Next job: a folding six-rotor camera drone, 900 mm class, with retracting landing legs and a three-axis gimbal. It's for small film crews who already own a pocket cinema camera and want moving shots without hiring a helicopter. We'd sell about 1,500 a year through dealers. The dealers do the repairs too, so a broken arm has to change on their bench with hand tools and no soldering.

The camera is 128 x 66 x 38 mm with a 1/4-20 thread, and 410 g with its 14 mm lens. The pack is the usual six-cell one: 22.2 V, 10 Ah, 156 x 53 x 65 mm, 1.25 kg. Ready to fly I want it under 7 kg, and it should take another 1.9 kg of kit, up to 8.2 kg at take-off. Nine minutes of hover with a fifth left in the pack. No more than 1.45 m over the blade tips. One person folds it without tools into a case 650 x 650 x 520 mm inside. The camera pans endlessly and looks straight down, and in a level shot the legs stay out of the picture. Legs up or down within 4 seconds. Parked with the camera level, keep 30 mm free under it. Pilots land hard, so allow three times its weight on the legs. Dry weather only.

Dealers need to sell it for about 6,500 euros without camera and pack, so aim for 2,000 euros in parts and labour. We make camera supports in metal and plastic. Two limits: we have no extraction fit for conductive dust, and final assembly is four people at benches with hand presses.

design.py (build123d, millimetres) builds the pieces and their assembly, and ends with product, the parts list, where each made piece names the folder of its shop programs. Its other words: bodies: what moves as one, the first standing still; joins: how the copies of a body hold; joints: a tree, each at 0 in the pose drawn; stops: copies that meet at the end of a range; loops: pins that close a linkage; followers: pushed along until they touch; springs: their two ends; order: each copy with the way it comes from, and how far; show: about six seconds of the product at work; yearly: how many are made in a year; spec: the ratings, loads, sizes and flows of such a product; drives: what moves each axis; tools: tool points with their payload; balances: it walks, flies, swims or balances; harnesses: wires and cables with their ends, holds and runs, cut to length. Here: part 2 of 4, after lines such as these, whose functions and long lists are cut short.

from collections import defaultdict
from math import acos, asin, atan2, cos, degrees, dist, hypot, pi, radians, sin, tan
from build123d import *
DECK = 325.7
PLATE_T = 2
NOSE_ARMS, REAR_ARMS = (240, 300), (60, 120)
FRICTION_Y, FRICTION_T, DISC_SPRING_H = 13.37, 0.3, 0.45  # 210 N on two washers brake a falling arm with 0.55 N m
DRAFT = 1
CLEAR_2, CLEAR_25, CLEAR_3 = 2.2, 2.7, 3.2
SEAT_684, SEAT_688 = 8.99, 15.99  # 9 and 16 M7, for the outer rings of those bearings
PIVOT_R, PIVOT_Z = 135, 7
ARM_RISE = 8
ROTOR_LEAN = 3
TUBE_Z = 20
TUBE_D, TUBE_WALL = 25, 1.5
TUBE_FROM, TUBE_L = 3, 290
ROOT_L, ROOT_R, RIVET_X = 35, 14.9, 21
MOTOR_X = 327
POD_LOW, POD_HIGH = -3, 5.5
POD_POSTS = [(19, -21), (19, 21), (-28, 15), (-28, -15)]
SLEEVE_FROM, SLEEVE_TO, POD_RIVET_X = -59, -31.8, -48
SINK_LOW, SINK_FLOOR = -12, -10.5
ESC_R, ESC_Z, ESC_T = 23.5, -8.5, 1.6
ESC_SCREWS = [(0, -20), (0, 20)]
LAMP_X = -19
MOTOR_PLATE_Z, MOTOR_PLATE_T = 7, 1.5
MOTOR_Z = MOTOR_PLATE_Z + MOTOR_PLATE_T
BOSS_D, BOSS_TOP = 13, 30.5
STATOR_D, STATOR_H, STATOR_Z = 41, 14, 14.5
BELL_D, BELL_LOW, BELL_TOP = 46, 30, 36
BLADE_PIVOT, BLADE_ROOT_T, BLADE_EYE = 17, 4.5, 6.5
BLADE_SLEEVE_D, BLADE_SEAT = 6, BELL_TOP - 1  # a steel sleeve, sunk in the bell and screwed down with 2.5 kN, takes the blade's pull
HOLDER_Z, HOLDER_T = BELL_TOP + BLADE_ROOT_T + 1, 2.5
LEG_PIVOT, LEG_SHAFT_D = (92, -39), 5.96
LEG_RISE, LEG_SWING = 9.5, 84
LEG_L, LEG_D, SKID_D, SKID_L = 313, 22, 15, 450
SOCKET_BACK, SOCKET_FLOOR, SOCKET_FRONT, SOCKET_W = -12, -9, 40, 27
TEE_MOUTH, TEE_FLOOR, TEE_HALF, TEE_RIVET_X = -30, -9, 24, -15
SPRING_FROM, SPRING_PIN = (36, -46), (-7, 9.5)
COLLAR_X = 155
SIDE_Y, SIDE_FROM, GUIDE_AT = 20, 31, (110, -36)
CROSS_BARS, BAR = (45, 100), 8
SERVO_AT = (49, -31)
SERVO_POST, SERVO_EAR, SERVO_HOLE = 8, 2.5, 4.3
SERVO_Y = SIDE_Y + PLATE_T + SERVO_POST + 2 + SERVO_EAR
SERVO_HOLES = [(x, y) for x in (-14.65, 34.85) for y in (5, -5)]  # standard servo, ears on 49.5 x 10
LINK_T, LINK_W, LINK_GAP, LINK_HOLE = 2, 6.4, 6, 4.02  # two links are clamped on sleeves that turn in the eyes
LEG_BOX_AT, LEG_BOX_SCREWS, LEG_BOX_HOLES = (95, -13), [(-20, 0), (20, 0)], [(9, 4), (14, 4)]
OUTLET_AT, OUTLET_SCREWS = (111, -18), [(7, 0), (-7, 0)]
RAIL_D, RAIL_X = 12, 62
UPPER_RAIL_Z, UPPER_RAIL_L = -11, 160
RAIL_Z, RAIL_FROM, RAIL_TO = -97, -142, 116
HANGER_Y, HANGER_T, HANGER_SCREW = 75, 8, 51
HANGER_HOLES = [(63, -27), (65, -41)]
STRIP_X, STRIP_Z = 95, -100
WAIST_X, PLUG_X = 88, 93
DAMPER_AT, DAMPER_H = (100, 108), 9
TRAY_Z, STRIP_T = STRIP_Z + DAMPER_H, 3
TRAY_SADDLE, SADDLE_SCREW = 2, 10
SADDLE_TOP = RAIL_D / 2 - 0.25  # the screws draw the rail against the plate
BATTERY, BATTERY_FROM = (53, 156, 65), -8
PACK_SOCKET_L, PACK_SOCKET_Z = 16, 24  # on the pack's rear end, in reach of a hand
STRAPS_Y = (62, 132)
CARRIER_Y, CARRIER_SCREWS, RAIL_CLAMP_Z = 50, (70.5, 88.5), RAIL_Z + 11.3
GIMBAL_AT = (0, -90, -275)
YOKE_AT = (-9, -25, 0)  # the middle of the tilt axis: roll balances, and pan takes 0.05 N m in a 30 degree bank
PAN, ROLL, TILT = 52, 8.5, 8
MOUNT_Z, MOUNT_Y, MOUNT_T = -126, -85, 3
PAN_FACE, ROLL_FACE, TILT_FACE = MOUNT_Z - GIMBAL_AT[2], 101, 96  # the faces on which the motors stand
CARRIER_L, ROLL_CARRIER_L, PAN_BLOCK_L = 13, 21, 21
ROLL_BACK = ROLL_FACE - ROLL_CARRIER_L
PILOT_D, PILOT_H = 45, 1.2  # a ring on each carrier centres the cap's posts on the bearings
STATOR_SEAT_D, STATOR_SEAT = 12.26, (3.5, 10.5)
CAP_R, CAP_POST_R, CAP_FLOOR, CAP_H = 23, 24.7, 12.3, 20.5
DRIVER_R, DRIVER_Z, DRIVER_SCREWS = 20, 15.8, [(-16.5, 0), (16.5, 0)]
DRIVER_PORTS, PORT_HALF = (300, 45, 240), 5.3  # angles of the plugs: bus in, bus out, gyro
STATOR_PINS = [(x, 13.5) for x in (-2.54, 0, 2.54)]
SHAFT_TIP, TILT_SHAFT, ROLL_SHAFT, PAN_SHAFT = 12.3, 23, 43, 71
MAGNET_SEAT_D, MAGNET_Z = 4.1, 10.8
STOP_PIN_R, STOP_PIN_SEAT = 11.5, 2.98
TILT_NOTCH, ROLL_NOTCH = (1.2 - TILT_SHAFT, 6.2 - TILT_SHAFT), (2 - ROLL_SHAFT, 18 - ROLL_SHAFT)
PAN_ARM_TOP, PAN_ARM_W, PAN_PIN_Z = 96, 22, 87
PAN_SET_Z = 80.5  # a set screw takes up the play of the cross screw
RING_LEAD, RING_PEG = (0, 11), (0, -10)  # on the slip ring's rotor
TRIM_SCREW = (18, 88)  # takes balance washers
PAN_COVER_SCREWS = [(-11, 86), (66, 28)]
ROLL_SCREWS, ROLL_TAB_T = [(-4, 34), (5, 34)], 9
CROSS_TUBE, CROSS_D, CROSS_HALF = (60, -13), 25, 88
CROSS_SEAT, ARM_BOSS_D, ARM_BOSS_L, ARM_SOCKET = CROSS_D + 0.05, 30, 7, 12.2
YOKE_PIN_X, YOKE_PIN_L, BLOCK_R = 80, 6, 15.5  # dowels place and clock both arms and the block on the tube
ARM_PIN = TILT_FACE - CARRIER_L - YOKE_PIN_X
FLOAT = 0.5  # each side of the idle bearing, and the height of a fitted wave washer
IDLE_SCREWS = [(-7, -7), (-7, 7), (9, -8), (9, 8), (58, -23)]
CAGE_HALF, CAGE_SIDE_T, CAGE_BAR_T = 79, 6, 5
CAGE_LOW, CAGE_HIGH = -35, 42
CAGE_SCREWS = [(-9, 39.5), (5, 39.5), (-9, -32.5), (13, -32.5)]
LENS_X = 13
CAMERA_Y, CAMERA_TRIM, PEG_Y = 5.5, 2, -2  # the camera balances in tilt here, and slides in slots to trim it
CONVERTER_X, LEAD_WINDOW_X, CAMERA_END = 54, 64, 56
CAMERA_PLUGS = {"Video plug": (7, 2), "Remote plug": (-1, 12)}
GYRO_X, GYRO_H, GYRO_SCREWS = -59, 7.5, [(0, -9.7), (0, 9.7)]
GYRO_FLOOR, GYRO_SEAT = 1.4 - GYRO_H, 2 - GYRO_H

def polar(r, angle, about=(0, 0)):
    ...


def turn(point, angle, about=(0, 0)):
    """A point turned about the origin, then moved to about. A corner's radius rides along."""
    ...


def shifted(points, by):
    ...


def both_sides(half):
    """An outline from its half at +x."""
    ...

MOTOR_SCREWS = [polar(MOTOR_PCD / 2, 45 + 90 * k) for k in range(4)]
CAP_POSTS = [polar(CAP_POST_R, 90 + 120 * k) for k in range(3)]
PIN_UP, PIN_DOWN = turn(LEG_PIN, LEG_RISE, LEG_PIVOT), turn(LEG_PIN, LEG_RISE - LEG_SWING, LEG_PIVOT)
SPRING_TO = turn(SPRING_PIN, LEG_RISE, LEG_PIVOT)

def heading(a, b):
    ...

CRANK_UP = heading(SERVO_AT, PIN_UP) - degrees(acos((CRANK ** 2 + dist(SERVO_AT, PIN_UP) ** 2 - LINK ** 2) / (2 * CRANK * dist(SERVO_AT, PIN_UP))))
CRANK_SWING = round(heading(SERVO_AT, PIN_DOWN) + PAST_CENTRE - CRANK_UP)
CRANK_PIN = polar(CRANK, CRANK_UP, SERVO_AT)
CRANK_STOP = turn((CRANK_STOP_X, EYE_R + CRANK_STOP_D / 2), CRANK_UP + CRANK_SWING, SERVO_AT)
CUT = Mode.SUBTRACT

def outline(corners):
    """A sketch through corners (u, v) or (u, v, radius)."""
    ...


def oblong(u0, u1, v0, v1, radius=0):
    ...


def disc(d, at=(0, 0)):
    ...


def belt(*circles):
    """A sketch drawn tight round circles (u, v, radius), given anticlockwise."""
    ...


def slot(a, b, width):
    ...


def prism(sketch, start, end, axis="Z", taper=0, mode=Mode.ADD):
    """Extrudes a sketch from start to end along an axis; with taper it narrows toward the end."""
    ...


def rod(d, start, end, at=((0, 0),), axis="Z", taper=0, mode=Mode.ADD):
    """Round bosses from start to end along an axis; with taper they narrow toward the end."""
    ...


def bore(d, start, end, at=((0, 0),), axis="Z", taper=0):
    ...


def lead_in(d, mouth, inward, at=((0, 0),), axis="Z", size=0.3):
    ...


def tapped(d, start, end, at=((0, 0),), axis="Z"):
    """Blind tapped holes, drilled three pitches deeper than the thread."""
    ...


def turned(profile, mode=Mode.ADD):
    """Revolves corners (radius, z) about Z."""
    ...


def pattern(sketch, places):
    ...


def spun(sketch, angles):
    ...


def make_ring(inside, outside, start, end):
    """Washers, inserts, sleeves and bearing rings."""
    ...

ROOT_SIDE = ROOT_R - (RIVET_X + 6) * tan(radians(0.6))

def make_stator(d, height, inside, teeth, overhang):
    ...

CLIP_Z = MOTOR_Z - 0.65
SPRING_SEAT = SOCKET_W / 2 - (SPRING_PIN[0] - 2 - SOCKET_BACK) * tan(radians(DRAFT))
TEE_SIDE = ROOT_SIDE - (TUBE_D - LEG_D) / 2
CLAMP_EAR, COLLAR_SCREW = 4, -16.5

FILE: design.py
def make_skid_buffer():
    with BuildPart() as buffer:  # z = 0 is the skid's end, which stretches it by 1 mm
        turned([(0, 5), (10.2, 5, 3.5), (10.6, -3), (12.4, -4.5, 1), (12.9, -10), (12.4, -15.5, 1), (10.4, -17), (10.1, -23, 1), (SKID_D / 2 + 0.5, -23), (SKID_D / 2 - 0.5, -21.5), (SKID_D / 2 - 0.5, 0), (0, 0)])
    return buffer.part


def make_leg_board():
    with BuildPart() as board:
        prism(oblong(-23.5, 23.5, -7, 7, 1), 0, 1.2)
        bore(CLEAR_25, 0, 1.2, LEG_BOX_SCREWS)
    return board.part


LEG_BOARD_Z = 3


def make_leg_board_case():
    with BuildPart() as case:
        prism(oblong(-25.7, 25.7, -9.2, 9.2, 2.5), 2.6, 11.7, taper=DRAFT)
        prism(oblong(-24.1, 24.1, -7.6, 7.6, 1), 2.6, 10.2, taper=DRAFT, mode=CUT)
        prism(oblong(-16.8, 16.8, -11, -6), 2.6, 10.1, taper=DRAFT, mode=CUT)  # the four plugs leave downward
        rod(5.4, 10.2, LEG_BOARD_Z + 1.2, LEG_BOX_SCREWS, taper=DRAFT)
        bore(2, 11.7, LEG_BOARD_Z, LEG_BOX_SCREWS)
        bore(2.5, 11.7, 10, LEG_BOX_HOLES)  # set button and lamp
    return case.part


def make_power_outlet():
    with BuildPart() as outlet:
        prism(oblong(-11, 11, -8, 8, 1.5), 0, 16)
        prism(oblong(-7.9, 7.9, -4.1, 4.1, 1), 16, 8, mode=CUT)  # XT60
        bore(2.5, 0, 6, OUTLET_SCREWS)
    return outlet.part


# Payload frame
def make_hanger(drilled=True):
    knee, half, rail = (66, -54), HANGER_T / 2, [(RAIL_X, UPPER_RAIL_Z)]
    shape = outline([(46, -PLATE_T, 1), (46, -12, 2), (55, -20, 4), (58.5, -48, 6), (56.5, -56, 6), (64, -64, 6), (STRIP_X - 8, -94, 4), (STRIP_X - 8, STRIP_Z, 1), (STRIP_X + 7, STRIP_Z, 1),
                     (STRIP_X + 7, -93, 3), (75, -58, 5), (75, -50, 5), (71.5, -45, 5), (71, -PLATE_T, 1)])
    recess = outline([(47.6, -3.6, 0.6), (47.6, -11.3, 1), (56.5, -19.3), (60.2, -48), (58.4, -55.6, 4), (65.2, -62.8), (STRIP_X - 6.4, -93.4), (STRIP_X - 6.4, STRIP_Z + 1.6, 0.6),
                      (STRIP_X + 5.4, STRIP_Z + 1.6, 0.6), (STRIP_X + 5.4, -93.6, 2), (73.4, -58.6), (73.4, -50.5, 3), (69.9, -45.4), (69.4, -3.6, 0.6)])
    with BuildPart() as hanger:
        for side in (1, -1):
            prism(shape, 0, side * half, "Y", DRAFT)
            prism(recess, side * half, side * 2.5, "Y", mode=CUT)
            prism(disc(11, knee) + slot((74, -66.5), (90, -87), 6.5) + slot((63.8, -33), (64.2, -35), 5.5), side * half, side * 1.2, "Y", 2, CUT)
            rod(5, 0, side * half, HANGER_HOLES, "Y", DRAFT)
            rod(RAIL_D + 4, 0, side * half, rail, "Y", DRAFT)
            bore(RAIL_D + 0.15, side * half, 0, rail, "Y", 0.6)
        bore(2, -half, half, HANGER_HOLES, "Y")
        if drilled:
            bore(2, -PLATE_T, -PLATE_T - 7.5, [(HANGER_SCREW, 0)])
            bore(2, STRIP_Z, STRIP_Z + 7, [(STRIP_X - 3, 0), (STRIP_X + 3, 0)])
    return hanger.part


def make_rail_cap():
    with BuildPart() as cap:
        turned([(0, 10), (6.6, 10, 6.2), (6.8, 0), (4.8, 0), (4.8, -5.8), (4, -7), (2.2, -7), (2, 6, 1), (0, 6)])
    return cap.part


def make_equipment_plate():
    with BuildPart() as plate:
        prism(outline([(58, -19, 2), (59, -45, 2), (76, -45, 2), (76, -58, 2), (102, -58, 3), (102, -19, 3)]), 0, 1.5)
        prism(slot((87, -36), (87, -39), 3) + slot((87, -45), (87, -48), 3), 0, 1.5, mode=CUT)
        bore(CLEAR_25, 0, 1.5, HANGER_HOLES)
    return plate.part


def make_side_strip():
    x, y = DAMPER_AT
    half = [(STRIP_X + 7, y - 20, 8), (x + 8, y - 9, 6), (x + 8, y + 8, 7), (x - 8, y + 8, 7), (STRIP_X - 8, y - 20, 8)]
    half = [(WAIST_X + 6, 12, 20), (STRIP_X + 7, 32, 20), *half, (STRIP_X - 8, 32, 20), (WAIST_X - 6, 16, 20)]  # its waist passes the lowered leg
    with BuildPart() as strip:
        prism(outline(half + [(u, -v, r) for u, v, r in reversed(half)]), -STRIP_T, 0)
        bore(CLEAR_3, -STRIP_T, 0, [(x, -y), (x, y)])
        bore(CLEAR_25, -STRIP_T, 0, [(STRIP_X + u, v) for u in (-3, 3) for v in (-HANGER_Y, HANGER_Y)])
    return strip.part


def saddle_screws(y):
    return [(x + u, y) for x in (-RAIL_X, RAIL_X) for u in (-SADDLE_SCREW, SADDLE_SCREW)]


def make_cross_strip():
    ends = [(-DAMPER_AT[0], 0), (DAMPER_AT[0], 0)]
    with BuildPart() as strip:
        prism(slot(*ends, 16), 0, STRIP_T)
        bore(CLEAR_3, 0, STRIP_T, ends)
        bore(CLEAR_25, 0, STRIP_T, saddle_screws(0))
    return strip.part


STRAP_X = BATTERY[0] / 2 + 0.6


def make_battery_tray():
    x, y = DAMPER_AT
    half = [(77, -10, 4), (77, 14, 4), (42, 24, 6), (42, 68, 6), (77, 76, 4), (77, y - 8, 4), (x + 8, y - 8, 7), (x + 8, y + 8, 7), (38, y + 8, 6), (38, 178, 6)]
    with BuildPart() as tray:
        prism(outline(both_sides(half)), 0, STRIP_T)
        prism(pattern(oblong(-16, 16, -14, 14, 5), [Pos(0, v) for v in (20, 62, 104, 150)]), 0, STRIP_T, mode=CUT)
        prism(pattern(slot((0, -10.5), (0, 10.5), 3.5), [Pos(u, v) for u in (-STRAP_X, STRAP_X) for v in STRAPS_Y]), 0, STRIP_T, mode=CUT)
        bore(CLEAR_3, 0, STRIP_T, [(-x, y), (x, y)])
        bore(CLEAR_25, 0, STRIP_T, saddle_screws(TRAY_SADDLE) + saddle_screws(y))
    return tray.part


def make_saddle():
    ends = [(-SADDLE_SCREW, 0), (SADDLE_SCREW, 0)]
    with BuildPart() as saddle:
        prism(slot(*ends, 6.4), SADDLE_TOP, -2, taper=DRAFT)
        prism(oblong(-8.8, 8.8, -2.9, 2.9), -2, -8.6, taper=DRAFT)
        for side in (1, -1):
            prism(outline([(side * 9, -3), (side * 9, -9), (side * 3, -9)]), -4, 4, "Y", mode=CUT)
        prism(belt((0, 0, RAIL_D / 2), (0, 10, RAIL_D / 2 + 0.2)), -4, 4, "Y", mode=CUT)
        bore(2, SADDLE_TOP, -2, ends)
    return saddle.part


def make_payload_damper():
    with BuildPart() as damper:
        turned([(0, 0), (5.5, 0), (5.5, 0.8), (8.5, 2.2, 2), (8.5, DAMPER_H - 2.2, 2), (5.5, DAMPER_H - 0.8), (5.5, DAMPER_H), (0, DAMPER_H)])
        bore(3, 0, 4)
        bore(3, DAMPER_H, DAMPER_H - 4)
    return damper.part


def make_battery():
    width, length, height = BATTERY
    with BuildPart() as battery:
        prism(oblong(-width / 2, width / 2, 0, height, 4), 0, length, "Y")
        prism(oblong(-13, 13, PACK_SOCKET_Z - 6.5, PACK_SOCKET_Z + 6.5, 2), length, length + PACK_SOCKET_L, "Y")  # anti-spark socket
    return battery.part


def make_battery_pad():
    with BuildPart() as pad:
        prism(oblong(-22, 22, -16, 16, 11), 0, 3)
    return pad.part


def make_battery_strap():
    half, height = BATTERY[0] / 2, BATTERY[2]
    with BuildPart() as strap:
        prism(outline([(-half - 1.2, -STRIP_T - 1.2, 1.2), (half + 1.2, -STRIP_T - 1.2, 1.2), (half + 1.2, height + 1.2, 5.2), (-half - 1.2, height + 1.2, 5.2)]), -10, 10, "Y")
        prism(outline([(-half, -STRIP_T), (half, -STRIP_T), (half, height, 4), (-half, height, 4)]), -10, 10, "Y", mode=CUT)
    return strap.part


def make_accessory_plug():
    poles = [(0, -12), (0, -19.5)]
    with BuildPart() as plug:  # EC3 on a stiff, sleeved tail
        with BuildLine() as tail:
            FilletPolyline((0, -46, -2.2), (0, -33, -2.2), (0, -22, -16), (0, -9, -16), radius=8)
        sweep(disc(4.4).moved(Plane((0, -46, -2.2), z_dir=(0, 1, 0)).location), tail.line)
        prism(slot(*poles, 8), -10, 6, "Y")
        rod(6.4, 6, 16, poles, "Y")
        bore(3.5, 16, 8, poles, "Y")
    return plug.part


def make_gimbal_bracket(drilled=True):
    rail = [(RAIL_X, RAIL_Z)]
    with BuildPart() as bracket:
        for side in (1, -1):
            prism(outline([(RAIL_X - 6, RAIL_Z - 3), (68, MOUNT_Z + 2), (91, MOUNT_Z + 2), (91, MOUNT_Z + 6, 2), (RAIL_X + 15, RAIL_Z, 2), (RAIL_X, RAIL_Z)]), 0, side * 1.7, "Y", DRAFT)
            prism(oblong(67, 92, MOUNT_Z, MOUNT_Z + 7, 0.6), 0, side * 2.9, "Y")
            prism(oblong(RAIL_X - CLAMP_EAR, RAIL_X + CLAMP_EAR, RAIL_Z + 5, RAIL_Z + 14.5, 1), 0, side * 2.9, "Y")
            rod(RAIL_D + 5, 0, side * 4, rail, "Y", DRAFT)
            bore(RAIL_D + 0.08, side * 4, 0, rail, "Y", 0.55)
        prism(pattern(slot((0, -1), (0, 1), 2.6), [Pos(73, -106), Pos(73, -115), Pos(83, -115)]), -2, 2, "Y", mode=CUT)
        for side in (1, -1):
            prism(oblong(RAIL_X - 0.7, RAIL_X + 0.7, RAIL_Z, RAIL_Z + 16), side * 4, 0, "Y", DRAFT, CUT)
        if drilled:
            bore(2, MOUNT_Z, MOUNT_Z + 5.7, [(x, 0) for x in CARRIER_SCREWS])
            bore(CLEAR_25, RAIL_X - 5, RAIL_X + 5, [(0, RAIL_CLAMP_Z)], "X")
    return bracket.part


# Gimbal: the motor that all three joints share. z = 0 is the face on which it stands.
def make_motor_cap(drilled=True):
    floor, (tip, shoulder) = CAP_FLOOR + 1.5, STATOR_SEAT
    with BuildPart() as cap:
        rod(2 * CAP_R, CAP_H, CAP_FLOOR, taper=1.7)
        rod(6.8, CAP_H, 0, CAP_POSTS, taper=1.5)
        rod(14.5, CAP_FLOOR, shoulder, taper=3)
        if drilled:
            rod(STATOR_SEAT_D, shoulder, tip)
            bore(PILOT_D, 0, PILOT_H + 0.3)
        else:
            rod(STATOR_SEAT_D + 0.9, shoulder, tip, taper=1.5)
        bore(2 * CAP_R - 3.2, CAP_H, floor, taper=3.7)
        rod(5, floor, DRIVER_Z, DRIVER_SCREWS, taper=5)
        bore(9, floor, tip, taper=3)
        prism(slot(STATOR_PINS[0], STATOR_PINS[-1], 3.2), floor, CAP_FLOOR, taper=5, mode=CUT)
        prism(spun(oblong(18, 26, -PORT_HALF, PORT_HALF), DRIVER_PORTS), CAP_H, DRIVER_Z, taper=4, mode=CUT)
        if drilled:
            bore(CLEAR_25, 0, CAP_H, CAP_POSTS)
            bore(2, CAP_FLOOR, DRIVER_Z, DRIVER_SCREWS)
    return cap.part


def motor_flange(play=0.0):
    with BuildSketch(mode=Mode.PRIVATE) as sketch:
        Circle(CAP_R + play)
        with Locations(*CAP_POSTS):
            Circle(3.4 + play)
        fillet([v for v in sketch.vertices() if abs(hypot(v.X, v.Y) - CAP_R - play) < 0.01 and min(dist((v.X, v.Y), p) for p in CAP_POSTS) < 3.5 + play], 3.2 - play)
    return sketch.sketch


def make_motor_lid():
    with BuildPart() as lid:
        prism(motor_flange(), 0, 1)
        bore(CLEAR_25, 0, 1, CAP_POSTS)
    return lid.part


def make_joint_driver():
    with BuildPart() as board:
        rod(2 * DRIVER_R, 0, 1)
        bore(CLEAR_2, 0, 1, DRIVER_SCREWS)
        bore(1, 0, 1, STATOR_PINS)
    return board.part


def make_gimbal_stator():
    with BuildPart() as stator:
        add(make_stator(35, 7, 12.3, 12, 1).moved(Pos(0, 0, 3.5)))
        rod(0.8, 11, DRIVER_Z + 1.8, STATOR_PINS)
    return stator.part


def make_gimbal_rotor():
    with BuildPart() as rotor:
        turned([(3, 1), (20.5, 1), (20.5, 11.3), (19.5, 11.3), (19.5, 2), (4.5, 2), (4.5, 3.1), (3.6, 3.1), (3.6, 7), (3, 7)])
        prism(spun(oblong(17.8, 19.6, -3.2, 3.2), [360 / 14 * k for k in range(14)]), 3.5, 10.5)
    return rotor.part


def shaft_profile(length):
    """0.02 tight in the rotor."""
    return [(3.5, -length), (4, 0.8 - length), (4, 0), (5, 0), (5, 1), (3.01, 1), (3.01, SHAFT_TIP - 0.5), (2.75, SHAFT_TIP)]


def make_gimbal_shaft(length, notch):
    with BuildPart() as shaft:
        turned([(0, -length), *shaft_profile(length), (0, SHAFT_TIP)])
        bore(MAGNET_SEAT_D, SHAFT_TIP, MAGNET_Z)
        prism(oblong(-4, 4, 3.3, 5), *notch, mode=CUT)  # set screws drive on it, and can't slide off the end
    return shaft.part


def make_tilt_shaft():
    return make_gimbal_shaft(TILT_SHAFT, TILT_NOTCH)


def make_roll_shaft():
    return make_gimbal_shaft(ROLL_SHAFT, ROLL_NOTCH)


def make_pan_shaft():
    with BuildPart() as shaft:
        turned([(0, -PAN_SHAFT), *shaft_profile(PAN_SHAFT), (0, SHAFT_TIP)])
        bore(MAGNET_SEAT_D, SHAFT_TIP, MAGNET_Z)
        bore(3.1, -4, 4, [(0, PAN_PIN_Z - PAN_FACE)], "X")
    return shaft.part


def bearing_seats(length):
    """Two 688 bearings, one at each end of a carrier, and the pilot of the motor's cap."""
    add(make_ring(PILOT_D - 3, PILOT_D - 0.04, 0, PILOT_H))
    bore(14, 0, -length)
    for mouth, inward in ((0, -1), (-length, 1)):
        bore(SEAT_688, mouth, mouth + 5 * inward)
        lead_in(SEAT_688, mouth, inward)


def stop_groove(start, end, length):
    """The curved groove in which a joint's stop pin runs."""
    with BuildSketch(mode=Mode.PRIVATE) as sketch:
        SlotArc(Edge.make_three_point_arc(*(polar(STOP_PIN_R, a) for a in (start, (start + end) / 2, end))), 3.8)
    prism(sketch.sketch, -length, 2.5 - length, mode=CUT)


BLOCK_SCREWS = [(x, y) for x in (-19, 19) for y in (-21, 21)]


def make_mount_plate():
    y = MOUNT_Y - GIMBAL_AT[1]
    half = [(28, y - 44, 8), (66, y - CARRIER_Y - 6, 4), (93, y - CARRIER_Y - 6, 3), (93, y - CARRIER_Y + 7, 3), (42, y - 16, 10)]
    with BuildPart() as plate:
        prism(outline(both_sides(half + [(u, 2 * y - v, r) for u, v, r in reversed(half)])), -MOUNT_T, 0)
        prism(motor_flange(0.2), -MOUNT_T, 0, mode=CUT)
        bore(CLEAR_25, -MOUNT_T, 0, BLOCK_SCREWS + [(s * x, y + v) for s in (1, -1) for x in CARRIER_SCREWS for v in (-CARRIER_Y, CARRIER_Y)])
    return plate.part


def make_pan_block():
    with BuildPart() as block:
        prism(oblong(-26, 26, -26, 29, 4), -15, -MOUNT_T)
        prism(motor_flange(), -MOUNT_T, 0)
        rod(19.94, -15, -PAN_BLOCK_L)  # the can is bonded on
        bearing_seats(PAN_BLOCK_L)
        tapped(2.5, -MOUNT_T, -MOUNT_T - 7, BLOCK_SCREWS)
        tapped(2.5, 0, -MOUNT_T - 7, CAP_POSTS)
    return block.part


CAN_OUTSIDE = [(12.5, -15), (12.5, -27), (18.7, -27), (19, -27.3), (19, -52)]
CAN_ROOM = [(16.35, -52), (16.05, -51.7), (16.05, -31)]  # for the slip ring
CAN_NECK = [(10.3, -15), (10, -15.3), (10, -31)]
CAN_LEAD = (26, -43)  # angle and height of the slip ring's lead
CAN_SLOT, CAN_SCREW_Z = 3, -18.5


def make_pan_can():
    with BuildPart() as can:
        turned(CAN_OUTSIDE + CAN_ROOM + CAN_NECK[::-1])
        bore(6, 14, 20, [(0, CAN_LEAD[1])], "X")
        prism(oblong(-CAN_SLOT / 2, CAN_SLOT / 2, CAN_OUTSIDE[-1][1], CAN_LEAD[1]), 14, 20, "X", mode=CUT)  # the leads slide up it as the ring goes in
        bore(3, -13, -9, [(0, CAN_SCREW_Z)], "Y")
        bore(3, 14, 20, [(0, CAN_LEAD[1])], "Y")  # set screw for the slip ring
    return can.part


def make_slip_ring_stator():
    return make_ring(14.2, 32, -49.5, -31)


def make_slip_ring_rotor():
    with BuildPart() as rotor:
        turned([(4.02, -31), (7, -31), (7, -50), (14, -50), (14, PAN_ARM_TOP - PAN_FACE), (4.02, PAN_ARM_TOP - PAN_FACE)])
        rod(3, PAN_ARM_TOP - PAN_FACE, PAN_ARM_TOP - PAN_FACE - 3, [RING_PEG])
    return rotor.part


PAN_CHANNEL = [(6.5, 93, 2.6), (30.5, 93, 4), (58, 85.5, 3), (58.5, 62, 4), (66, 48, 4), (84, 48), (84, 41.5), (61, 42.5, 4), (51, 61, 4), (51, 67, 3), (33, 78, 4), (27, 83.5, 3), (6.5, 83.5, 2.6)]


def pan_arm_side():
    return outline([(-17, PAN_ARM_TOP, 0.6), (31, PAN_ARM_TOP), (61, 88), (61.5, 63, 6), (68, 51, 6), (ROLL_BACK, 51), (ROLL_BACK, 22), (64, 22, 4), (47, 59, 6), (47, 64, 4), (33, 72), (30, 76, 4), (-17, 76, 0.6)])


def make_pan_arm():
    half = PAN_ARM_W / 2
    with BuildPart() as arm:
        prism(pan_arm_side(), -half, half - 1, "X")
        prism(oblong(35, 90, 10, 62), -half, 3 - half, "X", mode=CUT)  # the post is slimmer than the head
        prism(outline([(35, 77, 1.7), (57, 66, 1.7), (57, 86, 1.7)]), -half, 2 - half, "X", mode=CUT)
        prism(outline(PAN_CHANNEL), half - 1, -3, "X", mode=CUT)  # cable channel
        bore(8.02, PAN_ARM_TOP, 76)
        lead_in(8.02, PAN_ARM_TOP, -1)
        bore(6, PAN_ARM_TOP, 90, [RING_LEAD])
        bore(3.1, PAN_ARM_TOP, PAN_ARM_TOP - 4.4, [RING_PEG])
        bore(3.1, -half, 0, [(0, PAN_PIN_Z)], "X")
        bore(6, -half, 2.5 - half, [(0, PAN_PIN_Z), TRIM_SCREW], "X")
        bore(3, 0, half, [(0, PAN_PIN_Z), (0, PAN_SET_Z)], "X")
        bore(3, -half, 0, [TRIM_SCREW], "X")
        tapped(2, half - 1, half - 6, PAN_COVER_SCREWS, "X")
        tapped(3, ROLL_BACK, ROLL_BACK - 7, ROLL_SCREWS, "Y")
    return arm.part


def make_pan_arm_cover():
    with BuildPart() as cover:
        prism(pan_arm_side(), 0, 1)
        bore(CLEAR_2, 0, 1, PAN_COVER_SCREWS)
    return cover.part


def make_roll_carrier():
    with BuildPart() as carrier:  # its y points up
        prism(pattern(motor_flange(), [Rot(0, 0, 180)]), -4, 0)
        with BuildSketch(Plane.XY.offset(-ROLL_CARRIER_L)) as body:
            Circle(15)
            add(oblong(-10, 10, 0, 41, 3))
            fillet([v for v in body.vertices() if 5 < v.Y < 15], 3.2)
        extrude(amount=ROLL_CARRIER_L - 4)
        prism(oblong(-11, 11, CAP_R + 2, 42), ROLL_TAB_T - ROLL_CARRIER_L, 0, mode=CUT)
        bearing_seats(ROLL_CARRIER_L)
        stop_groove(90 - 41, 90 + 41, ROLL_CARRIER_L)
        bore(2.5, -4, 0, [(-x, -y) for x, y in CAP_POSTS])
        bore(CLEAR_3, -ROLL_CARRIER_L, -4, [(-x, z) for x, z in ROLL_SCREWS])
    return carrier.part


ROLL_SETS = [(ROLL_FACE + ROLL_NOTCH[0] + 2.5, 0), (ROLL_FACE + ROLL_NOTCH[1] - 2.5, 0)]
YOKE_TUBE = (CROSS_TUBE[0] + YOKE_AT[1], CROSS_TUBE[1])


def make_yoke_block():
    face, floor, (y, z) = ROLL_BACK - 1, ROLL_FACE - ROLL_SHAFT, YOKE_TUBE
    with BuildPart() as block:
        prism(outline([(y - BLOCK_R, z - BLOCK_R, 15), (y + 9, z - BLOCK_R, 15), (face, -8, 4), (face, 15), (64, 15, 4), (y + 5, z + BLOCK_R, 6), (y - BLOCK_R, z + BLOCK_R, 15)]), -8, 8, "X")
        rod(11, face, ROLL_BACK - FLOAT, axis="Y")  # a wave washer on it preloads the two bearings
        bore(CROSS_SEAT, -8, 8, [YOKE_TUBE], "X")
        lead_in(CROSS_SEAT, -8, 1, [YOKE_TUBE], "X")
        bore(8.02, ROLL_BACK, floor + 0.5, axis="Y")
        bore(7.8, floor + 0.5, floor, axis="Y")  # the shaft stands on this floor
        lead_in(8.02, ROLL_BACK - FLOAT, -1, axis="Y")
        bore(STOP_PIN_SEAT, face, face - 9, [(0, STOP_PIN_R)], "Y")
        bore(3, 8, 0, ROLL_SETS, "X")
        bore(STOP_PIN_SEAT, z - BLOCK_R, z, [(0, y)])
    return block.part


YOKE_PINS = (-YOKE_PIN_X, -YOKE_AT[0], YOKE_PIN_X)


def make_cross_tube():
    r = CROSS_D / 2
    with BuildPart() as tube:
        turned([(r - TUBE_WALL, -CROSS_HALF), (r - 0.4, -CROSS_HALF), (r, 0.4 - CROSS_HALF), (r, CROSS_HALF - 0.4), (r - 0.4, CROSS_HALF), (r - TUBE_WALL, CROSS_HALF)])
        bore(3, -r, 0, [(0, x) for x in YOKE_PINS], "Y")
    return tube.part


def tube_socket(face, outward):
    """The boss on an arm's inner face, with the seat of the cross tube and the hole for its dowel."""
    (y, z), mouth = CROSS_TUBE, face - outward * ARM_BOSS_L
    rod(ARM_BOSS_D, face, mouth, [CROSS_TUBE])
    bore(CROSS_SEAT, mouth, mouth + outward * ARM_SOCKET, [CROSS_TUBE])
    lead_in(CROSS_SEAT, mouth, outward, [CROSS_TUBE])
    bore(STOP_PIN_SEAT, z - ARM_BOSS_D / 2, z, [(y, face - outward * ARM_PIN)], "Y")


def yoke_arm_side(hub):
    (y, z), r = CROSS_TUBE, ARM_BOSS_D / 2 + 0.3
    return outline([(-hub, -hub, hub - 1), (y - r, -11, 4), (y - r, z - r, 11), (y + r, z - r, 14.9), (y + r, z + 12.5, 14), (27, 12.5, 40), (-hub, hub, hub - 1)])

def make_motor_arm():
    with BuildPart() as arm:  # its x points back, its z outward
        prism(yoke_arm_side(15), -CARRIER_L, -4)
        prism(pattern(motor_flange(), [Rot(0, 0, 90)]), -4, 0)
        bearing_seats(CARRIER_L)
        stop_groove(90 - 16, 90 + 121, CARRIER_L)
        bore(2.5, -4, 0, [turn(p, 90) for p in CAP_POSTS])
        tube_socket(-CARRIER_L, 1)
        bore(6, -CARRIER_L, -4, [CROSS_TUBE])
    return arm.part


IDLE_T = 12


def make_idle_arm():
    y, z = CROSS_TUBE
    with BuildPart() as arm:  # its x points back, z = 0 is its inner face
        prism(yoke_arm_side(13), -IDLE_T, 0)
        prism(outline([(0, -4), (42, -4, 4), (y - 6, z - 5, 3), (y + 7, z - 5, 3), (y + 7, z + 5, 3), (40, 4, 4), (0, 4)]), -IDLE_T, -7, mode=CUT)  # cable channel
        bore(14, -IDLE_T, 0)
        bore(SEAT_688, 0, -5)
        lead_in(SEAT_688, 0, -1)
        tube_socket(0, -1)
        bore(6, -IDLE_T, 0, [CROSS_TUBE])
        tapped(2, -IDLE_T, 4.5 - IDLE_T, IDLE_SCREWS)
    return arm.part


def make_idle_cover():
    with BuildPart() as cover:
        prism(yoke_arm_side(13), 0, -1.5)
        rod(12, -1.5, -5, taper=4)
        turned([(6.8, -1.5), (7.8, -1.5), (7.7, -2.2), (6.9, -2.2)])
        bore(9, 0, -3.5, taper=4)
        bore(CLEAR_2, 0, -1.5, IDLE_SCREWS)
    return cover.part


AXLE_PROFILE = [(3.5, 13), (3.77, 12.5), (3.77, 6.28), (4, 6.05), (4, 0), (5, 0)]


def make_idle_axle():
    with BuildPart() as axle:  # hollow for the gyro lead, 0.04 tight in the cage
        turned([(2.75, AXLE_PROFILE[0][1]), *AXLE_PROFILE, (5, -1), (2.75, -1)])
    return axle.part


def cage_side_plan():
    return outline([(-14, CAGE_LOW, 1), (18, CAGE_LOW, 1), (18, -8, 10), (10, 22, 10), (10, CAGE_HIGH, 1), (-14, CAGE_HIGH, 1)])


CAGE_BOSS = TILT_FACE - CARRIER_L - CAGE_HALF


def make_cage_motor_side():
    with BuildPart() as side:  # its x points back, z = 0 is its outer face
        prism(cage_side_plan(), -CAGE_SIDE_T, 0)
        rod(10, 0, CAGE_BOSS)
        pockets = [Pos(u, v) for u in (-7, 3) for v in (-23.5, -13, 20, 30.5)]
        prism(pattern(oblong(-4.3, 4.3, -4.5, 4.5, 1.7), pockets), -CAGE_SIDE_T, -2, mode=CUT)
        bore(8.02, -CAGE_SIDE_T, CAGE_BOSS)
        lead_in(8.02, CAGE_BOSS, -1)
        bore(STOP_PIN_SEAT, -CAGE_SIDE_T, 0, [(0, STOP_PIN_R)])
        bore(CLEAR_25, -CAGE_SIDE_T, 0, CAGE_SCREWS)
        bore(3, -14, 0, [(0, -CAGE_SIDE_T / 2)], "X")
    return side.part


def make_cage_idle_side():
    with BuildPart() as side:
        prism(cage_side_plan(), 0, CAGE_SIDE_T)
        rod(16, 0, 1 - CAGE_BOSS)
        rod(10, 1 - CAGE_BOSS, FLOAT - CAGE_BOSS)
        prism(slot((0, 0), (0, CAGE_LOW - 5), 5), CAGE_SIDE_T, 2, mode=CUT)  # groove for the gyro lead
        bore(7.5, -CAGE_BOSS, CAGE_SIDE_T)
        lead_in(7.5, FLOAT - CAGE_BOSS, 1)
        bore(CLEAR_25, 0, CAGE_SIDE_T, CAGE_SCREWS)
    return side.part


CAGE_IN = CAGE_HALF - CAGE_SIDE_T
SHOE_SCREWS = [(LENS_X - 11, -2), (LENS_X + 11, -2)]


def trim_slot(x, y, width):
    return slot((x, y - CAMERA_TRIM), (x, y + CAMERA_TRIM), width)


def make_cage_top():
    with BuildPart() as bar:
        prism(oblong(-CAGE_IN, CAGE_IN, -14, 10), CAGE_HIGH - CAGE_BAR_T, CAGE_HIGH)
        prism(oblong(-62, -8, -10, 6, 3.2) + oblong(34, 62, -10, 6, 3.2), CAGE_HIGH, CAGE_HIGH - 1.5, mode=CUT)
        bore(2.5, CAGE_HIGH - CAGE_BAR_T, CAGE_HIGH, SHOE_SCREWS)
        prism(trim_slot(LENS_X, CAMERA_Y + PEG_Y, 5.1), CAGE_HIGH - CAGE_BAR_T, CAGE_HIGH, mode=CUT)
        for side in (1, -1):
            tapped(2.5, side * CAGE_IN, side * (CAGE_IN - 7), CAGE_SCREWS[:2], "X")
    return bar.part


def make_cage_bottom():
    with BuildPart() as bar:
        prism(oblong(-CAGE_IN, CAGE_IN, -14, 18), CAGE_LOW, CAGE_LOW + CAGE_BAR_T)
        prism(oblong(LEAD_WINDOW_X - 11, LEAD_WINDOW_X + 5, -6, 10, 3.2), CAGE_LOW, CAGE_LOW + CAGE_BAR_T, mode=CUT)  # the camera's plugs pass here
        prism(trim_slot(LENS_X, CAMERA_Y, 6.6), CAGE_LOW, CAGE_LOW + CAGE_BAR_T, mode=CUT)  # 1/4-20 tripod screw
        bore(2, CAGE_LOW, CAGE_LOW + CAGE_BAR_T, shifted(GYRO_SCREWS, (GYRO_X, 0)))
        for side in (1, -1):
            tapped(2.5, side * CAGE_IN, side * (CAGE_IN - 7), CAGE_SCREWS[2:], "X")
    return bar.part


def make_camera_shoe():
    with BuildPart() as shoe:  # its peg enters the camera's upper socket
        prism(oblong(LENS_X - 16, LENS_X + 16, -9, 7, 2), 0, 2.5)
        rod(5, 0, -9, [(LENS_X, CAMERA_Y + PEG_Y)])
        for screw in SHOE_SCREWS:
            prism(trim_slot(*screw, CLEAR_25), 0, 2.5, mode=CUT)
    return shoe.part


def make_gyro_box():
    with BuildPart() as box:
        prism(oblong(-20, 18, -12.5, 12.5, 2.5), 0, -GYRO_H, taper=2)
        prism(oblong(-18.6, 16.6, -11.1, 11.1, 1.2), 0, GYRO_FLOOR, taper=2, mode=CUT)
        for side, screw in zip((-1, 1), GYRO_SCREWS):  # the heads are sunk, as this is the gimbal's lowest face
            prism(oblong(-3.3, 3.3, side * 6.65, side * 11.6), GYRO_FLOOR, GYRO_SEAT + 1.3, taper=2)
            prism(slot(screw, (0, side * 15), 4.2), -GYRO_H, GYRO_SEAT, taper=2, mode=CUT)
        rod(4.8, GYRO_SEAT + 1.3, 0, GYRO_SCREWS, taper=DRAFT)
        bore(CLEAR_2, GYRO_SEAT, 0, GYRO_SCREWS)
        prism(oblong(14, 20, -4, 4), 0, GYRO_FLOOR + 0.8, taper=2, mode=CUT)
    return box.part


def make_gyro_board():
    with BuildPart() as board:
        prism(oblong(-12.5, 12.5, -6.5, 6.5, 1), 0, 1)
    return board.part


def make_camera():
    low = CAGE_LOW + CAGE_BAR_T
    with BuildPart() as camera:
        prism(oblong(-72, CAMERA_END, low, low + 66, 7), -12, 14, "Y")
        fillet(camera.edges().group_by(Axis.Y)[0], 2)
        with BuildPart() as grip:
            prism(oblong(-71.5, -32, low + 0.5, low + 64, 9), -24, 0, "Y")
            fillet(grip.edges().group_by(Axis.Y)[0], 8)
        rod(62, -12, -20, [(LENS_X, 3)], "Y")  # Micro Four Thirds mount
        bore(40, -20, -15, [(LENS_X, 3)], "Y")
        prism(oblong(-32, 46, low + 10, low + 58, 1), 14, 13.5, "Y", mode=CUT)  # screen
        bore(6.35, low, low + 7, [(LENS_X, 0)])
        bore(5.1, low + 66, low + 60, [(LENS_X, PEG_Y)])
        bore(2.5, CAMERA_END, CAMERA_END - 7, shifted(CAMERA_PLUGS.values(), (-CAMERA_Y, 0)), "X")
    return camera.part


def make_angled_plug():
    with BuildPart() as plug:
        prism(oblong(0, 10, -9, 4, 2), -3.2, 3.2, "Y")
        rod(2.52, -6, 0, axis="X")
    return plug.part


def make_lens():
    with BuildPart() as lens:
        turned([(0, -4.5), (19.95, -4.5), (19.95, 0), (27.7, 0), (27.7, 4), (27, 4.4), (27, 9), (27.7, 9.4), (27.7, 19), (26.5, 20.5), (24, 20.5), (24, 23), (22.8, 23), (22.8, 21), (17, 21), (16.5, 22),
                (15, 22), (10, 19.5), (8.5, 19.5), (8, 17.5), (4.5, 18.5), (0, 19)])
    return lens.part


def make_tripod_screw():
    with BuildPart() as screw:
        turned([(0, -10), (2.7, -10), (3.175, -9.5), (3.175, 0), (7, 0), (7, 7, 1), (0, 7)])
    return screw.part


# Where each copy stands, what it moves with, and when it is fitted. Every screw in a metal thread is set with medium thread locker.
PLACES, BODIES = defaultdict(list), {"frame": []}
JOINS, JOINTS, STOPS, LOOPS, FOLLOWERS, DRIVES, SPRINGS = [], [], [], [], [], [], []
X, Y, Z = Vector(1, 0, 0), Vector(0, 1, 0), Vector(0, 0, 1)
CENTRE = Pos(0, 0, DECK)


def point(frame, *at):
    return [round(v, 3) for v in (frame * Pos(*at)).position]


def way(frame, along):
    return [round(v, 6) for v in (frame * Pos(Vector(along).normalized())).position - frame.position]


def facing(at, z_dir, x_dir=None):
    return Plane(origin=at, x_dir=x_dir, z_dir=z_dir).location


def join(how, first, *others):
    JOINS.extend([first, other, how] for other in others)


def hinge(name, on, frame, axis, **more):
    JOINTS.append({"name": name, "type": "hinge", "on": on, "moves": name, "at": point(frame, 0, 0, 0), "axis": way(frame, axis), **more})


class Group:
    """A sub-assembly: its frame, the body that it moves with, and its steps."""

    def __init__(self, name, frame, body="frame"):
        self.name, self.frame, self.body, self.steps = name, frame, body, []

    def place(self, piece, at=Location(), body=None):
        PLACES[piece].append(self.frame * at)
        copy = f"{piece}-{len(PLACES[piece])}"
        BODIES.setdefault(body or self.body, []).append(copy)
        return copy

    def step(self, copies, along, travel):
        self.steps.append({"put": copies, "from": way(self.frame, along), "travel": travel} if self.steps else {"put": copies})
        return copies

    def put(self, piece, at=Location(), along=Z, travel=50, body=None):
        return self.step([self.place(piece, at, body)], along, travel)[0]

    def several(self, piece, points, level, along=Z, body=None, travel=35, flipped=False):
        """Screws, nuts and the like at points of a sketch; each comes in along its own axis."""
        spots = [(level, u, v) if along.X else (u, level, v) if along.Y else (u, v, level) for u, v in points]
        return self.step([self.place(piece, facing(spot, -along if flipped else along), body) for spot in spots], along, travel)

    def screws(self, piece, points, level, along=Z, body=None):
        return self.several(piece, points, level, along, body, float(piece.rpartition("x")[2]) + 7)

    def bearing(self, size, seat, at, along, turns_with, travel=30):
        outer, inner = self.step([self.place(f"Bearing {size} outer ring", at), self.place(f"Bearing {size} inner ring", at, turns_with)], along, travel)
        join("press", outer, seat)
        return inner

    def taped(self, piece, on, at):
        along = (at * Pos(Z)).position - at.position
        pad = self.put("Tape pad", at, along, 30)
        unit = self.put(piece, at * Pos(0, 0, 2), along, 30)
        join("glue", pad, on, unit)
        return unit

    def take(self, group, along=Z, travel=60):
        first = not self.steps
        self.steps.append({"group": group.name, "steps": group.steps})
        self.steps.append({"put": [f"@{group.name}"]} if first else {"put": [f"@{group.name}"], "from": way(self.frame, along), "travel": travel})


def rotor_motor(n, pod, phase):
    arm, rotor = f"arm {n}", f"rotor {n}"
    motor = Group(f"motor {n}", pod, arm)
    base = motor.put("Motor base")
    upper = motor.bearing(684, base, Pos(0, 0, BOSS_TOP - 4), Z, rotor)
    stator = motor.put("Rotor stator", Pos(0, 0, STATOR_Z))
    join("glue", stator, base)
    spinning = Group(f"bell {n}", pod * Rot(0, 0, phase), rotor)
    bell = spinning.put("Motor bell")
    shaft, magnets = spinning.put("Motor shaft", along=-Z), spinning.put("Magnet ring", along=-Z)
    spinning.put("Shim", Pos(0, 0, BOSS_TOP), -Z)  # chosen to take up the end play
    join("glue", magnets, bell)
    motor.take(spinning)  # a tube through the empty lower seat backs the upper bearing's inner ring
    lower = motor.bearing(684, base, Pos(0, 0, MOTOR_Z), -Z, rotor)  # one flat punch on both rings; the nest backs the shaft's end and the base's rim
    join("press", shaft, bell, upper, lower)  # only a push fit in the bearings, between shim and clip
    join("snap", motor.put("Shaft clip", Pos(0, 0, CLIP_Z + 0.03), -X, 30, rotor), shaft)
    plate = motor.put("Motor plate", Pos(0, 0, MOTOR_PLATE_Z), -Z)
    motor.screws("Button screw M3x5", MOTOR_SCREWS, MOTOR_PLATE_Z, -Z)
    for post in POD_POSTS:
        damper, _ = motor.step([motor.place(part, Pos(*post, POD_HIGH)) for part in ("Motor damper", "Damper sleeve")], Z, 35)
        join("snap", damper, plate)
    hinge(rotor, arm, pod * Pos(0, 0, STATOR_Z), Z)
    DRIVES.append({"joint": rotor, "by": [stator, magnets], "rated": 0.35, "peak": 0.54, "speed": 53280, "brake": False})  # 400 rpm/V at 22.2 V, 22.5 A
    return motor


def propeller(group, n, frame, hand, colour):
    spinning = Group("", frame, f"rotor {n}")
    spinning.steps = group.steps
    pivots = [(BLADE_PIVOT, 0), (-BLADE_PIVOT, 0)]
    places = {f"blade {n}{letter}": Rot(0, 0, 180 * k) * Pos(BLADE_PIVOT, 0, (BELL_TOP + HOLDER_Z) / 2) for k, letter in enumerate("ab")}
    spinning.several("Blade sleeve", pivots, BLADE_SEAT)
    spinning.several("Blade washer", pivots, BELL_TOP)
    blades = [spinning.put("Blade anticlockwise" if hand > 0 else "Blade clockwise", at, body=name) for name, at in places.items()]
    springs = spinning.several("Blade wave washer", pivots, HOLDER_Z - FLOAT)
    for (name, at), blade, spring in zip(places.items(), blades, springs):
        hinge(name, spinning.body, frame * at, Z, range=sorted([-88 * hand, 131 * hand]), holds_by=[spring, blade])
    spinning.put(f"Blade holder{colour}")
    spinning.screws("Blade screw M3x14", pivots, HOLDER_Z + HOLDER_T)


def arm_frames(angle):
    sector = CENTRE * Rot(0, 0, angle)
    arm = sector * Pos(PIVOT_R, 0, PIVOT_Z) * Rot(0, -ARM_RISE, 0)
    hand = -1 if angle % 120 else 1
    return sector, arm, arm * Pos(MOTOR_X, 0, TUBE_Z) * Rot(hand * ROTOR_LEAN, 0, 0), hand


BUNGS_X = (TUBE_FROM, MOTOR_X + POD_RIVET_X - 9)
ROTOR_PHASE = 26


def rotor_arm(n, angle):
    _, frame, pod_frame, hand = arm_frames(angle)
    colour, phase = " blue" if angle in NOSE_ARMS else "", ROTOR_PHASE - angle
    arm = Group(f"arm {n}", frame, f"arm {n}")
    tube = arm.put("Arm tube", Pos(TUBE_FROM, 0, TUBE_Z) * Rot(90 - 90 * hand, 0, 0))
    bungs = [arm.put("Cable bung", facing((x, 0, TUBE_Z), X), along) for x, along in zip(BUNGS_X, (-X, X))]
    root = arm.put(f"Arm root{colour}", along=-X)
    for side in (1, -1):
        join("stake", *arm.several("Rivet", [(RIVET_X, TUBE_Z)], side * ROOT_SIDE, Y * side), root)  # pulled blind rivets
        join("glue", *arm.several("Friction washer", [(0, 0)], side * FRICTION_Y, Y * side), root)
    arm.frame = pod_frame
    pod = arm.put(f"Motor pod{colour}", along=X)
    join("glue", tube, root, pod, *bungs)
    join("stake", *arm.several("Rivet", [(POD_RIVET_X, 0)], -ROOT_SIDE, -Z), pod)
    arm.put("Speed controller", Pos(0, 0, ESC_Z), -Z)  # its leads are soldered and trimmed while both its sides are open
    cooler = Group(f"heat sink {n}", pod_frame, arm.body)
    sink = cooler.put("Heat sink")
    join("glue", sink, cooler.put("Lamp lens", Pos(LAMP_X, 0, SINK_FLOOR)), cooler.put("Thermal pad", Pos(0, 0, SINK_FLOOR)))  # the pad is only tacky
    cooler.put("Pod cover", Pos(0, 0, SINK_LOW), -Z)
    cooler.screws("Button screw M2.5x5", POD_POSTS, SINK_LOW - 1, -Z)
    arm.take(cooler, -Z)
    arm.screws("Cap screw M2x4", ESC_SCREWS, ESC_Z + ESC_T)
    arm.take(rotor_motor(n, pod_frame, phase))
    arm.screws("Button screw M2.5x20", POD_POSTS, POD_HIGH + 7)
    propeller(arm, n, pod_frame * Rot(0, 0, phase), hand, colour)
    return arm, root


def leg(name, frame):
    group = Group(name, frame, name)
    tube = group.put("Leg tube", Pos(SOCKET_FLOOR, 0, 0))
    socket = group.put("Leg socket", along=-X, travel=60)
    collar = group.put("Leg collar", Pos(COLLAR_X - 3, 0, 0), X, 170)
    group.screws("Button screw M2.5x12", [(COLLAR_X, COLLAR_SCREW)], -CLAMP_EAR, -Y)
    group.several("Nut M2.5", [(COLLAR_X, COLLAR_SCREW)], CLAMP_EAR, Y)
    tee = group.put("Skid tee", Pos(LEG_L, 0, 0), X)
    for side in (1, -1):
        join("stake", *group.several("Rivet", [(LEG_L + TEE_RIVET_X, 0)], side * TEE_SIDE, Z * side), tee)
    skid = group.put("Skid", facing((LEG_L, -SKID_L / 2, 0), Z, Y), Y, 260)
    join("glue", socket, tube)
    join("glue", tee, skid, tube)
    join("clamp", collar, tube)
    for end in (1, -1):
        join("press", *group.several("Skid buffer", [(LEG_L, 0)], end * SKID_L / 2, Y * end), skid)  # stretched on
    return group


def in_side_plane(at, y, angle):
    """A flat piece that lies along the side plates; its z points to -y."""
    return facing((at[0], y, at[1]), -Y, X) * Rot(0, 0, angle)


LEG_BOX = in_side_plane(LEG_BOX_AT, -SIDE_Y - PLATE_T, 0)


def side_plate(group, side):
    """A side plate with the crank's bush, and the pad that steadies the raised leg."""
    plate = group.put("Side plate", in_side_plane((0, 0), side * (SIDE_Y + PLATE_T / 2) + PLATE_T / 2, 0))
    join("press", *group.several("Crank bush", [SERVO_AT], side * (SIDE_Y - 1), Y * -side, flipped=True), plate)
    group.several("Guide pad", [GUIDE_AT], side * SIDE_Y, Y * -side)
    group.screws("Button screw M3x8", [GUIDE_AT], side * (SIDE_Y + PLATE_T), Y * side)


def retract(side):
    """side is 1 at +x. Both servos stand behind their plates, so the two retracts are handed."""
    hand = "left" if side > 0 else "right"
    frame, rear, outside = CENTRE * Rot(0, 0, 90 - 90 * side), Y * side, side * (SIDE_Y + PLATE_T)
    bar_ends, ears = [(x, -PLATE_T - BAR / 2) for x in CROSS_BARS], shifted(SERVO_HOLES, SERVO_AT)
    servo_at = facing((SERVO_AT[0], side * SERVO_Y, SERVO_AT[1]), -rear, X)
    crank_at = servo_at * Rot(0, 0, side * CRANK_UP)
    unit = Group(f"{hand} retract", frame)
    side_plate(unit, side)
    if side > 0:
        unit.put("Power outlet", facing((OUTLET_AT[0], outside, OUTLET_AT[1]), Y, X), Y)
        unit.screws("Button screw M2.5x6", shifted(OUTLET_SCREWS, OUTLET_AT), SIDE_Y, -Y)
    unit.several("Servo post", ears, outside, rear)
    unit.screws("Button screw M2.5x5", ears, side * SIDE_Y, -rear)
    unit.several("Leg shaft", [LEG_PIVOT], 0, -rear)
    unit.screws("Button screw M3x8", [LEG_PIVOT], outside, rear)
    unit.several("Leg sleeve", [LEG_PIVOT], side * SIDE_Y, -rear, travel=50)
    leg_frame = frame * Pos(LEG_PIVOT[0], 0, LEG_PIVOT[1]) * Rot(0, -LEG_RISE, 0)
    limb = leg(f"{hand} leg", leg_frame)
    limb.frame = frame
    link_y, lie, eyes = (LINK_GAP + LINK_T) / 2, heading(CRANK_PIN, PIN_UP), [CRANK_PIN, PIN_UP]
    limb.several("Link sleeve", [PIN_UP], side * LINK_GAP / 2, -rear, f"{hand} link")
    limb.put("Link", in_side_plane(CRANK_PIN, side * link_y, lie), rear, body=f"{hand} link")
    limb.several("Link sleeve", [CRANK_PIN], side * LINK_GAP / 2, -rear, f"{hand} link")
    crank = limb.put("Crank", crank_at * Pos(0, 0, SERVO_Y), -rear, body=f"{hand} crank")
    limb.put("Link", in_side_plane(CRANK_PIN, -side * link_y, lie), -rear, body=f"{hand} link")
    limb.screws("Cap screw M4x16", eyes, -side * (LINK_GAP / 2 + LINK_T), -rear, f"{hand} link")
    limb.several("Lock nut M4", eyes, side * (LINK_GAP / 2 + LINK_T), rear, f"{hand} link")
    helper, spring_y = Group(f"{hand} spring", frame), -side * 16.4
    spring = helper.put("Leg spring", in_side_plane(SPRING_FROM, spring_y, heading(SPRING_FROM, SPRING_TO)) * Rot(0, side * 0.46, 0))
    helper.screws("Shoulder screw 4x4", [SPRING_FROM], -side * SIDE_Y, rear)
    limb.take(helper, -rear, 20)
    limb.screws("Shoulder screw 4x3", [SPRING_TO], -side * SPRING_SEAT, -rear)
    unit.take(limb, -rear)
    unit.several("Leg sleeve", [LEG_PIVOT], -side * SIDE_Y, -rear, flipped=True)
    front = Group(f"{hand} front plate", frame)
    side_plate(front, -side)
    front.step([front.place("Cross bar", Pos(x, 0, z)) for x, z in bar_ends], rear, 30)
    front.screws("Button screw M2.5x8", bar_ends, -outside, -rear)
    post, = front.several("Crank stop", [CRANK_STOP], 0, rear)
    front.screws("Button screw M3x8", [CRANK_STOP], -outside, -rear)
    if side > 0:
        front.several("Board spacer", shifted(LEG_BOX_SCREWS, LEG_BOX_AT), -outside, -Y)
        front.put("Leg board", LEG_BOX * Pos(0, 0, LEG_BOARD_Z), -Y)
        front.put("Leg board case", LEG_BOX, -Y)
        front.screws("Forming screw 2.5x12", shifted(LEG_BOX_SCREWS, LEG_BOX_AT), -SIDE_Y, Y)
    unit.take(front, -rear)
    unit.screws("Button screw M2.5x8", bar_ends, outside, rear)
    unit.screws("Button screw M3x8", [CRANK_STOP], outside, rear)
    unit.screws("Button screw M3x8", [LEG_PIVOT], -outside, -rear)
    unit.several("Nut M3", [SPRING_FROM], -outside, -rear)
    drive = Group(f"{hand} servo", frame)
    servo = drive.step([drive.place("Servo case", servo_at), drive.place("Servo output", crank_at, f"{hand} crank")], rear, 40)
    grommets = drive.several("Servo grommet", ears, side * (SERVO_Y - SERVO_EAR), rear)
    for grommet, eyelet in zip(grommets, drive.several("Servo eyelet", ears, outside + side * SERVO_POST, -rear, flipped=True)):
        join("snap", grommet, servo[0])
        join("press", eyelet, grommet)
    unit.take(drive, rear, 30)
    unit.screws("Servo screw M2.5x10", ears, side * (SERVO_Y + 1.5), rear)
    SPRINGS.append({"copy": spring, "from": ["frame", point(frame, SPRING_FROM[0], spring_y, SPRING_FROM[1])], "to": [limb.body, point(frame, SPRING_TO[0], -side * 16, SPRING_TO[1])]})
    hinge(f"{hand} crank", "frame", frame * Pos(SERVO_AT[0], 0, SERVO_AT[1]), -Y, range=[0, CRANK_SWING])
    STOPS.append({"joint": f"{hand} crank", "at": CRANK_SWING, "between": [crank, post]})
    hinge(f"{hand} link", f"{hand} crank", frame * Pos(CRANK_PIN[0], 0, CRANK_PIN[1]), Y)
    hinge(f"{hand} leg", "frame", leg_frame, Y)
    LOOPS.append({"between": [f"{hand} link", f"{hand} leg"], "at": point(frame, PIN_UP[0], 0, PIN_UP[1]), "axis": way(frame, Y)})
    DRIVES.append({"joint": f"{hand} crank", "by": servo, "rated": 1.1, "peak": 2.8, "speed": 50, "brake": False})
    return unit


def carriage():
    group = Group("carriage", CENTRE)
    dampers = [(x, y) for x in (-DAMPER_AT[0], DAMPER_AT[0]) for y in (-DAMPER_AT[1], DAMPER_AT[1])]
    group.put("Battery tray", Pos(0, 0, TRAY_Z))
    rails = {side: group.put("Payload rail", facing((side * RAIL_X, RAIL_FROM, RAIL_Z), Z, Y), -Z) for side in (1, -1)}

    def saddles(y):
        for side, rail in rails.items():
            join("clamp", group.put("Saddle", Pos(side * RAIL_X, y, RAIL_Z), -Z), rail)
        group.screws("Forming screw 2.5x10", saddle_screws(y), TRAY_Z + STRIP_T)

    def brackets(y):
        for side, rail in rails.items():
            join("clamp", group.put("Gimbal bracket", Pos(0, y, 0) * Rot(0, 0, 90 - 90 * side), -Y, y - RAIL_FROM + 15), rail)
            group.screws("Button screw M2.5x12", [(y, RAIL_CLAMP_Z)], side * (RAIL_X + CLAMP_EAR), X * side)
            group.several("Nut M2.5", [(y, RAIL_CLAMP_Z)], side * (RAIL_X - CLAMP_EAR), X * -side)

    saddles(TRAY_SADDLE)
    saddles(DAMPER_AT[1])
    brackets(MOUNT_Y + CARRIER_Y)
    group.put("Cross strip", Pos(0, -DAMPER_AT[1], TRAY_Z))
    saddles(-DAMPER_AT[1])
    brackets(MOUNT_Y - CARRIER_Y)
    for side, rail in rails.items():
        join("press", *group.several("Rail cap", [(side * RAIL_X, RAIL_Z)], RAIL_FROM, -Y), rail)
    group.several("Payload damper", dampers, TRAY_Z, -Z)
    group.screws("Button screw M3x6", dampers, TRAY_Z + STRIP_T)
    group.step([group.place("Side strip", Pos(0, 0, STRIP_Z) * Rot(0, 0, a)) for a in (0, 180)], -Z, 8)
    group.screws("Button screw M3x6", dampers, STRIP_Z - STRIP_T, -Z)
    return group


def gimbal_spindle(group, name, housing, angle, shaft_piece):
    """Bearings, shaft and rotor of one joint, into its carrier while both ends of this are open."""
    length = {"pan": PAN_BLOCK_L, "roll": ROLL_CARRIER_L, "tilt": CARRIER_L}[name]
    near = group.bearing(688, housing, Pos(0, 0, -5), Z, name)
    spinning = Group(f"{name} rotor", group.frame * Rot(0, 0, angle), name)
    shaft = spinning.put(shaft_piece)
    rotor = spinning.put("Gimbal rotor")
    join("glue", spinning.put("Encoder magnet", Pos(0, 0, MAGNET_Z)), shaft)
    group.take(spinning, Z, 90)  # a tube through the empty far seat backs the near bearing's inner ring
    far = group.bearing(688, housing, Pos(0, 0, -length), -Z, name, 70)  # one flat punch on both rings; the nest backs the rotor's hub and the carrier's face
    join("press", shaft, rotor, near, far)  # only a push fit in the bearings, between collar and hub
    return rotor


def gimbal_motor(group, name, seat, rotor, screw):
    """Stator, cap, driver and lid of one joint, onto its carrier's face."""
    frame, group.frame = group.frame, seat
    fixed = Group(f"{name} stator", seat, group.body)
    cap = fixed.put("Motor cap")
    stator = fixed.put("Gimbal stator", along=-Z)
    board = fixed.put("Joint driver", Pos(0, 0, DRIVER_Z))
    fixed.screws("Cap screw M2x4", DRIVER_SCREWS, DRIVER_Z + 1)
    join("glue", stator, cap)
    join("solder", stator, board)
    group.take(fixed, Z, 30)
    group.put("Motor lid", Pos(0, 0, CAP_H), Z, 20)
    group.screws(screw, CAP_POSTS, CAP_H + 1)
    group.frame = frame
    DRIVES.append({"joint": name, "by": [stator, rotor], "rated": 0.15, "peak": 0.35, "speed": 90, "brake": False})


GIMBAL = CENTRE * Pos(GIMBAL_AT)
PANNED = GIMBAL * Rot(0, 0, PAN)
ROLLED = PANNED * Rot(0, ROLL, 0)
YOKE = ROLLED * Pos(YOKE_AT)
TILTED = YOKE * Rot(TILT, 0, 0)
PAN_SEAT = GIMBAL * Pos(0, 0, PAN_FACE)
ROLL_SEAT = PANNED * facing((0, ROLL_FACE, 0), Y, -X)
TILT_SEAT = YOKE * facing((TILT_FACE, 0, 0), X, Y)
IDLE_SEAT = YOKE * facing((CARRIER_L - TILT_FACE, 0, 0), X, Y)
CONVERTER = facing((CONVERTER_X, 1, CAGE_LOW), -Z, X)


def carrier(name, piece, seat, body):
    group = Group(f"{name} carrier", seat, body)
    return group, group.put(piece)


def idle_side():
    """The idle arm, its axle and the cage's side, pressed together while an anvil reaches each."""
    group = Group("idle arm", IDLE_SEAT, "roll")
    ring = group.bearing(688, group.put("Idle arm"), Pos(0, 0, -5), Z, "tilt")
    axle = group.put("Idle axle", Pos(0, 0, -5 - FLOAT), -Z, body="tilt")  # a tube backs the inner ring
    group.frame = TILTED
    side = group.put("Cage idle side", facing((-CAGE_HALF, 0, 0), X, Y), X, body="tilt")  # a post backs the axle's flange
    join("press", axle, ring, side)  # only a push fit in the bearing, which finds its place
    return group


def cage():
    group = Group("cage", TILTED, "tilt")
    bottom = group.put("Cage bottom")
    group.put("Cage motor side", facing((CAGE_HALF, 0, 0), X, Y), X)
    group.screws("Button screw M2.5x12", CAGE_SCREWS[2:], CAGE_HALF, X)
    group.take(idle_side(), -X)
    group.screws("Button screw M2.5x12", CAGE_SCREWS[2:], -CAGE_HALF, -X)
    group.put("Cage top")
    for side in (1, -1):
        group.screws("Button screw M2.5x12", CAGE_SCREWS[:2], side * CAGE_HALF, X * side)
    join("press", *group.several("Stop pin", [(0, STOP_PIN_R)], CAGE_IN, X), "Cage motor side-1")
    box = Group("gyro", TILTED * Pos(GYRO_X, 0, CAGE_LOW), "tilt")
    join("glue", box.put("Gyro box"), box.put("Gyro board", Pos(2.5, 0, GYRO_FLOOR)))
    group.take(box, -Z, 30)
    group.screws("Cap screw M2x10", shifted(GYRO_SCREWS, (GYRO_X, 0)), CAGE_LOW + GYRO_SEAT, -Z)
    join("glue", group.put("Video converter", CONVERTER, -Z, 30), bottom)  # by its adhesive back
    payload = Group("camera", TILTED, "tilt")
    camera, _ = payload.step([payload.place("Camera", Pos(0, CAMERA_Y, 0)), payload.place("Lens", facing((LENS_X, CAMERA_Y - 20, 3), -Y))], -Y, 60)
    for piece, at in CAMERA_PLUGS.items():
        join("press", payload.put(piece, Pos(CAMERA_END, *at), X, 10), camera)
    group.take(payload, -Y, 60)
    group.several("Tripod screw", [(LENS_X, CAMERA_Y)], CAGE_LOW, -Z)
    group.put("Camera shoe", Pos(0, 0, CAGE_HIGH))
    group.screws("Button screw M2.5x6", SHOE_SCREWS, CAGE_HIGH + 2.5)
    return group
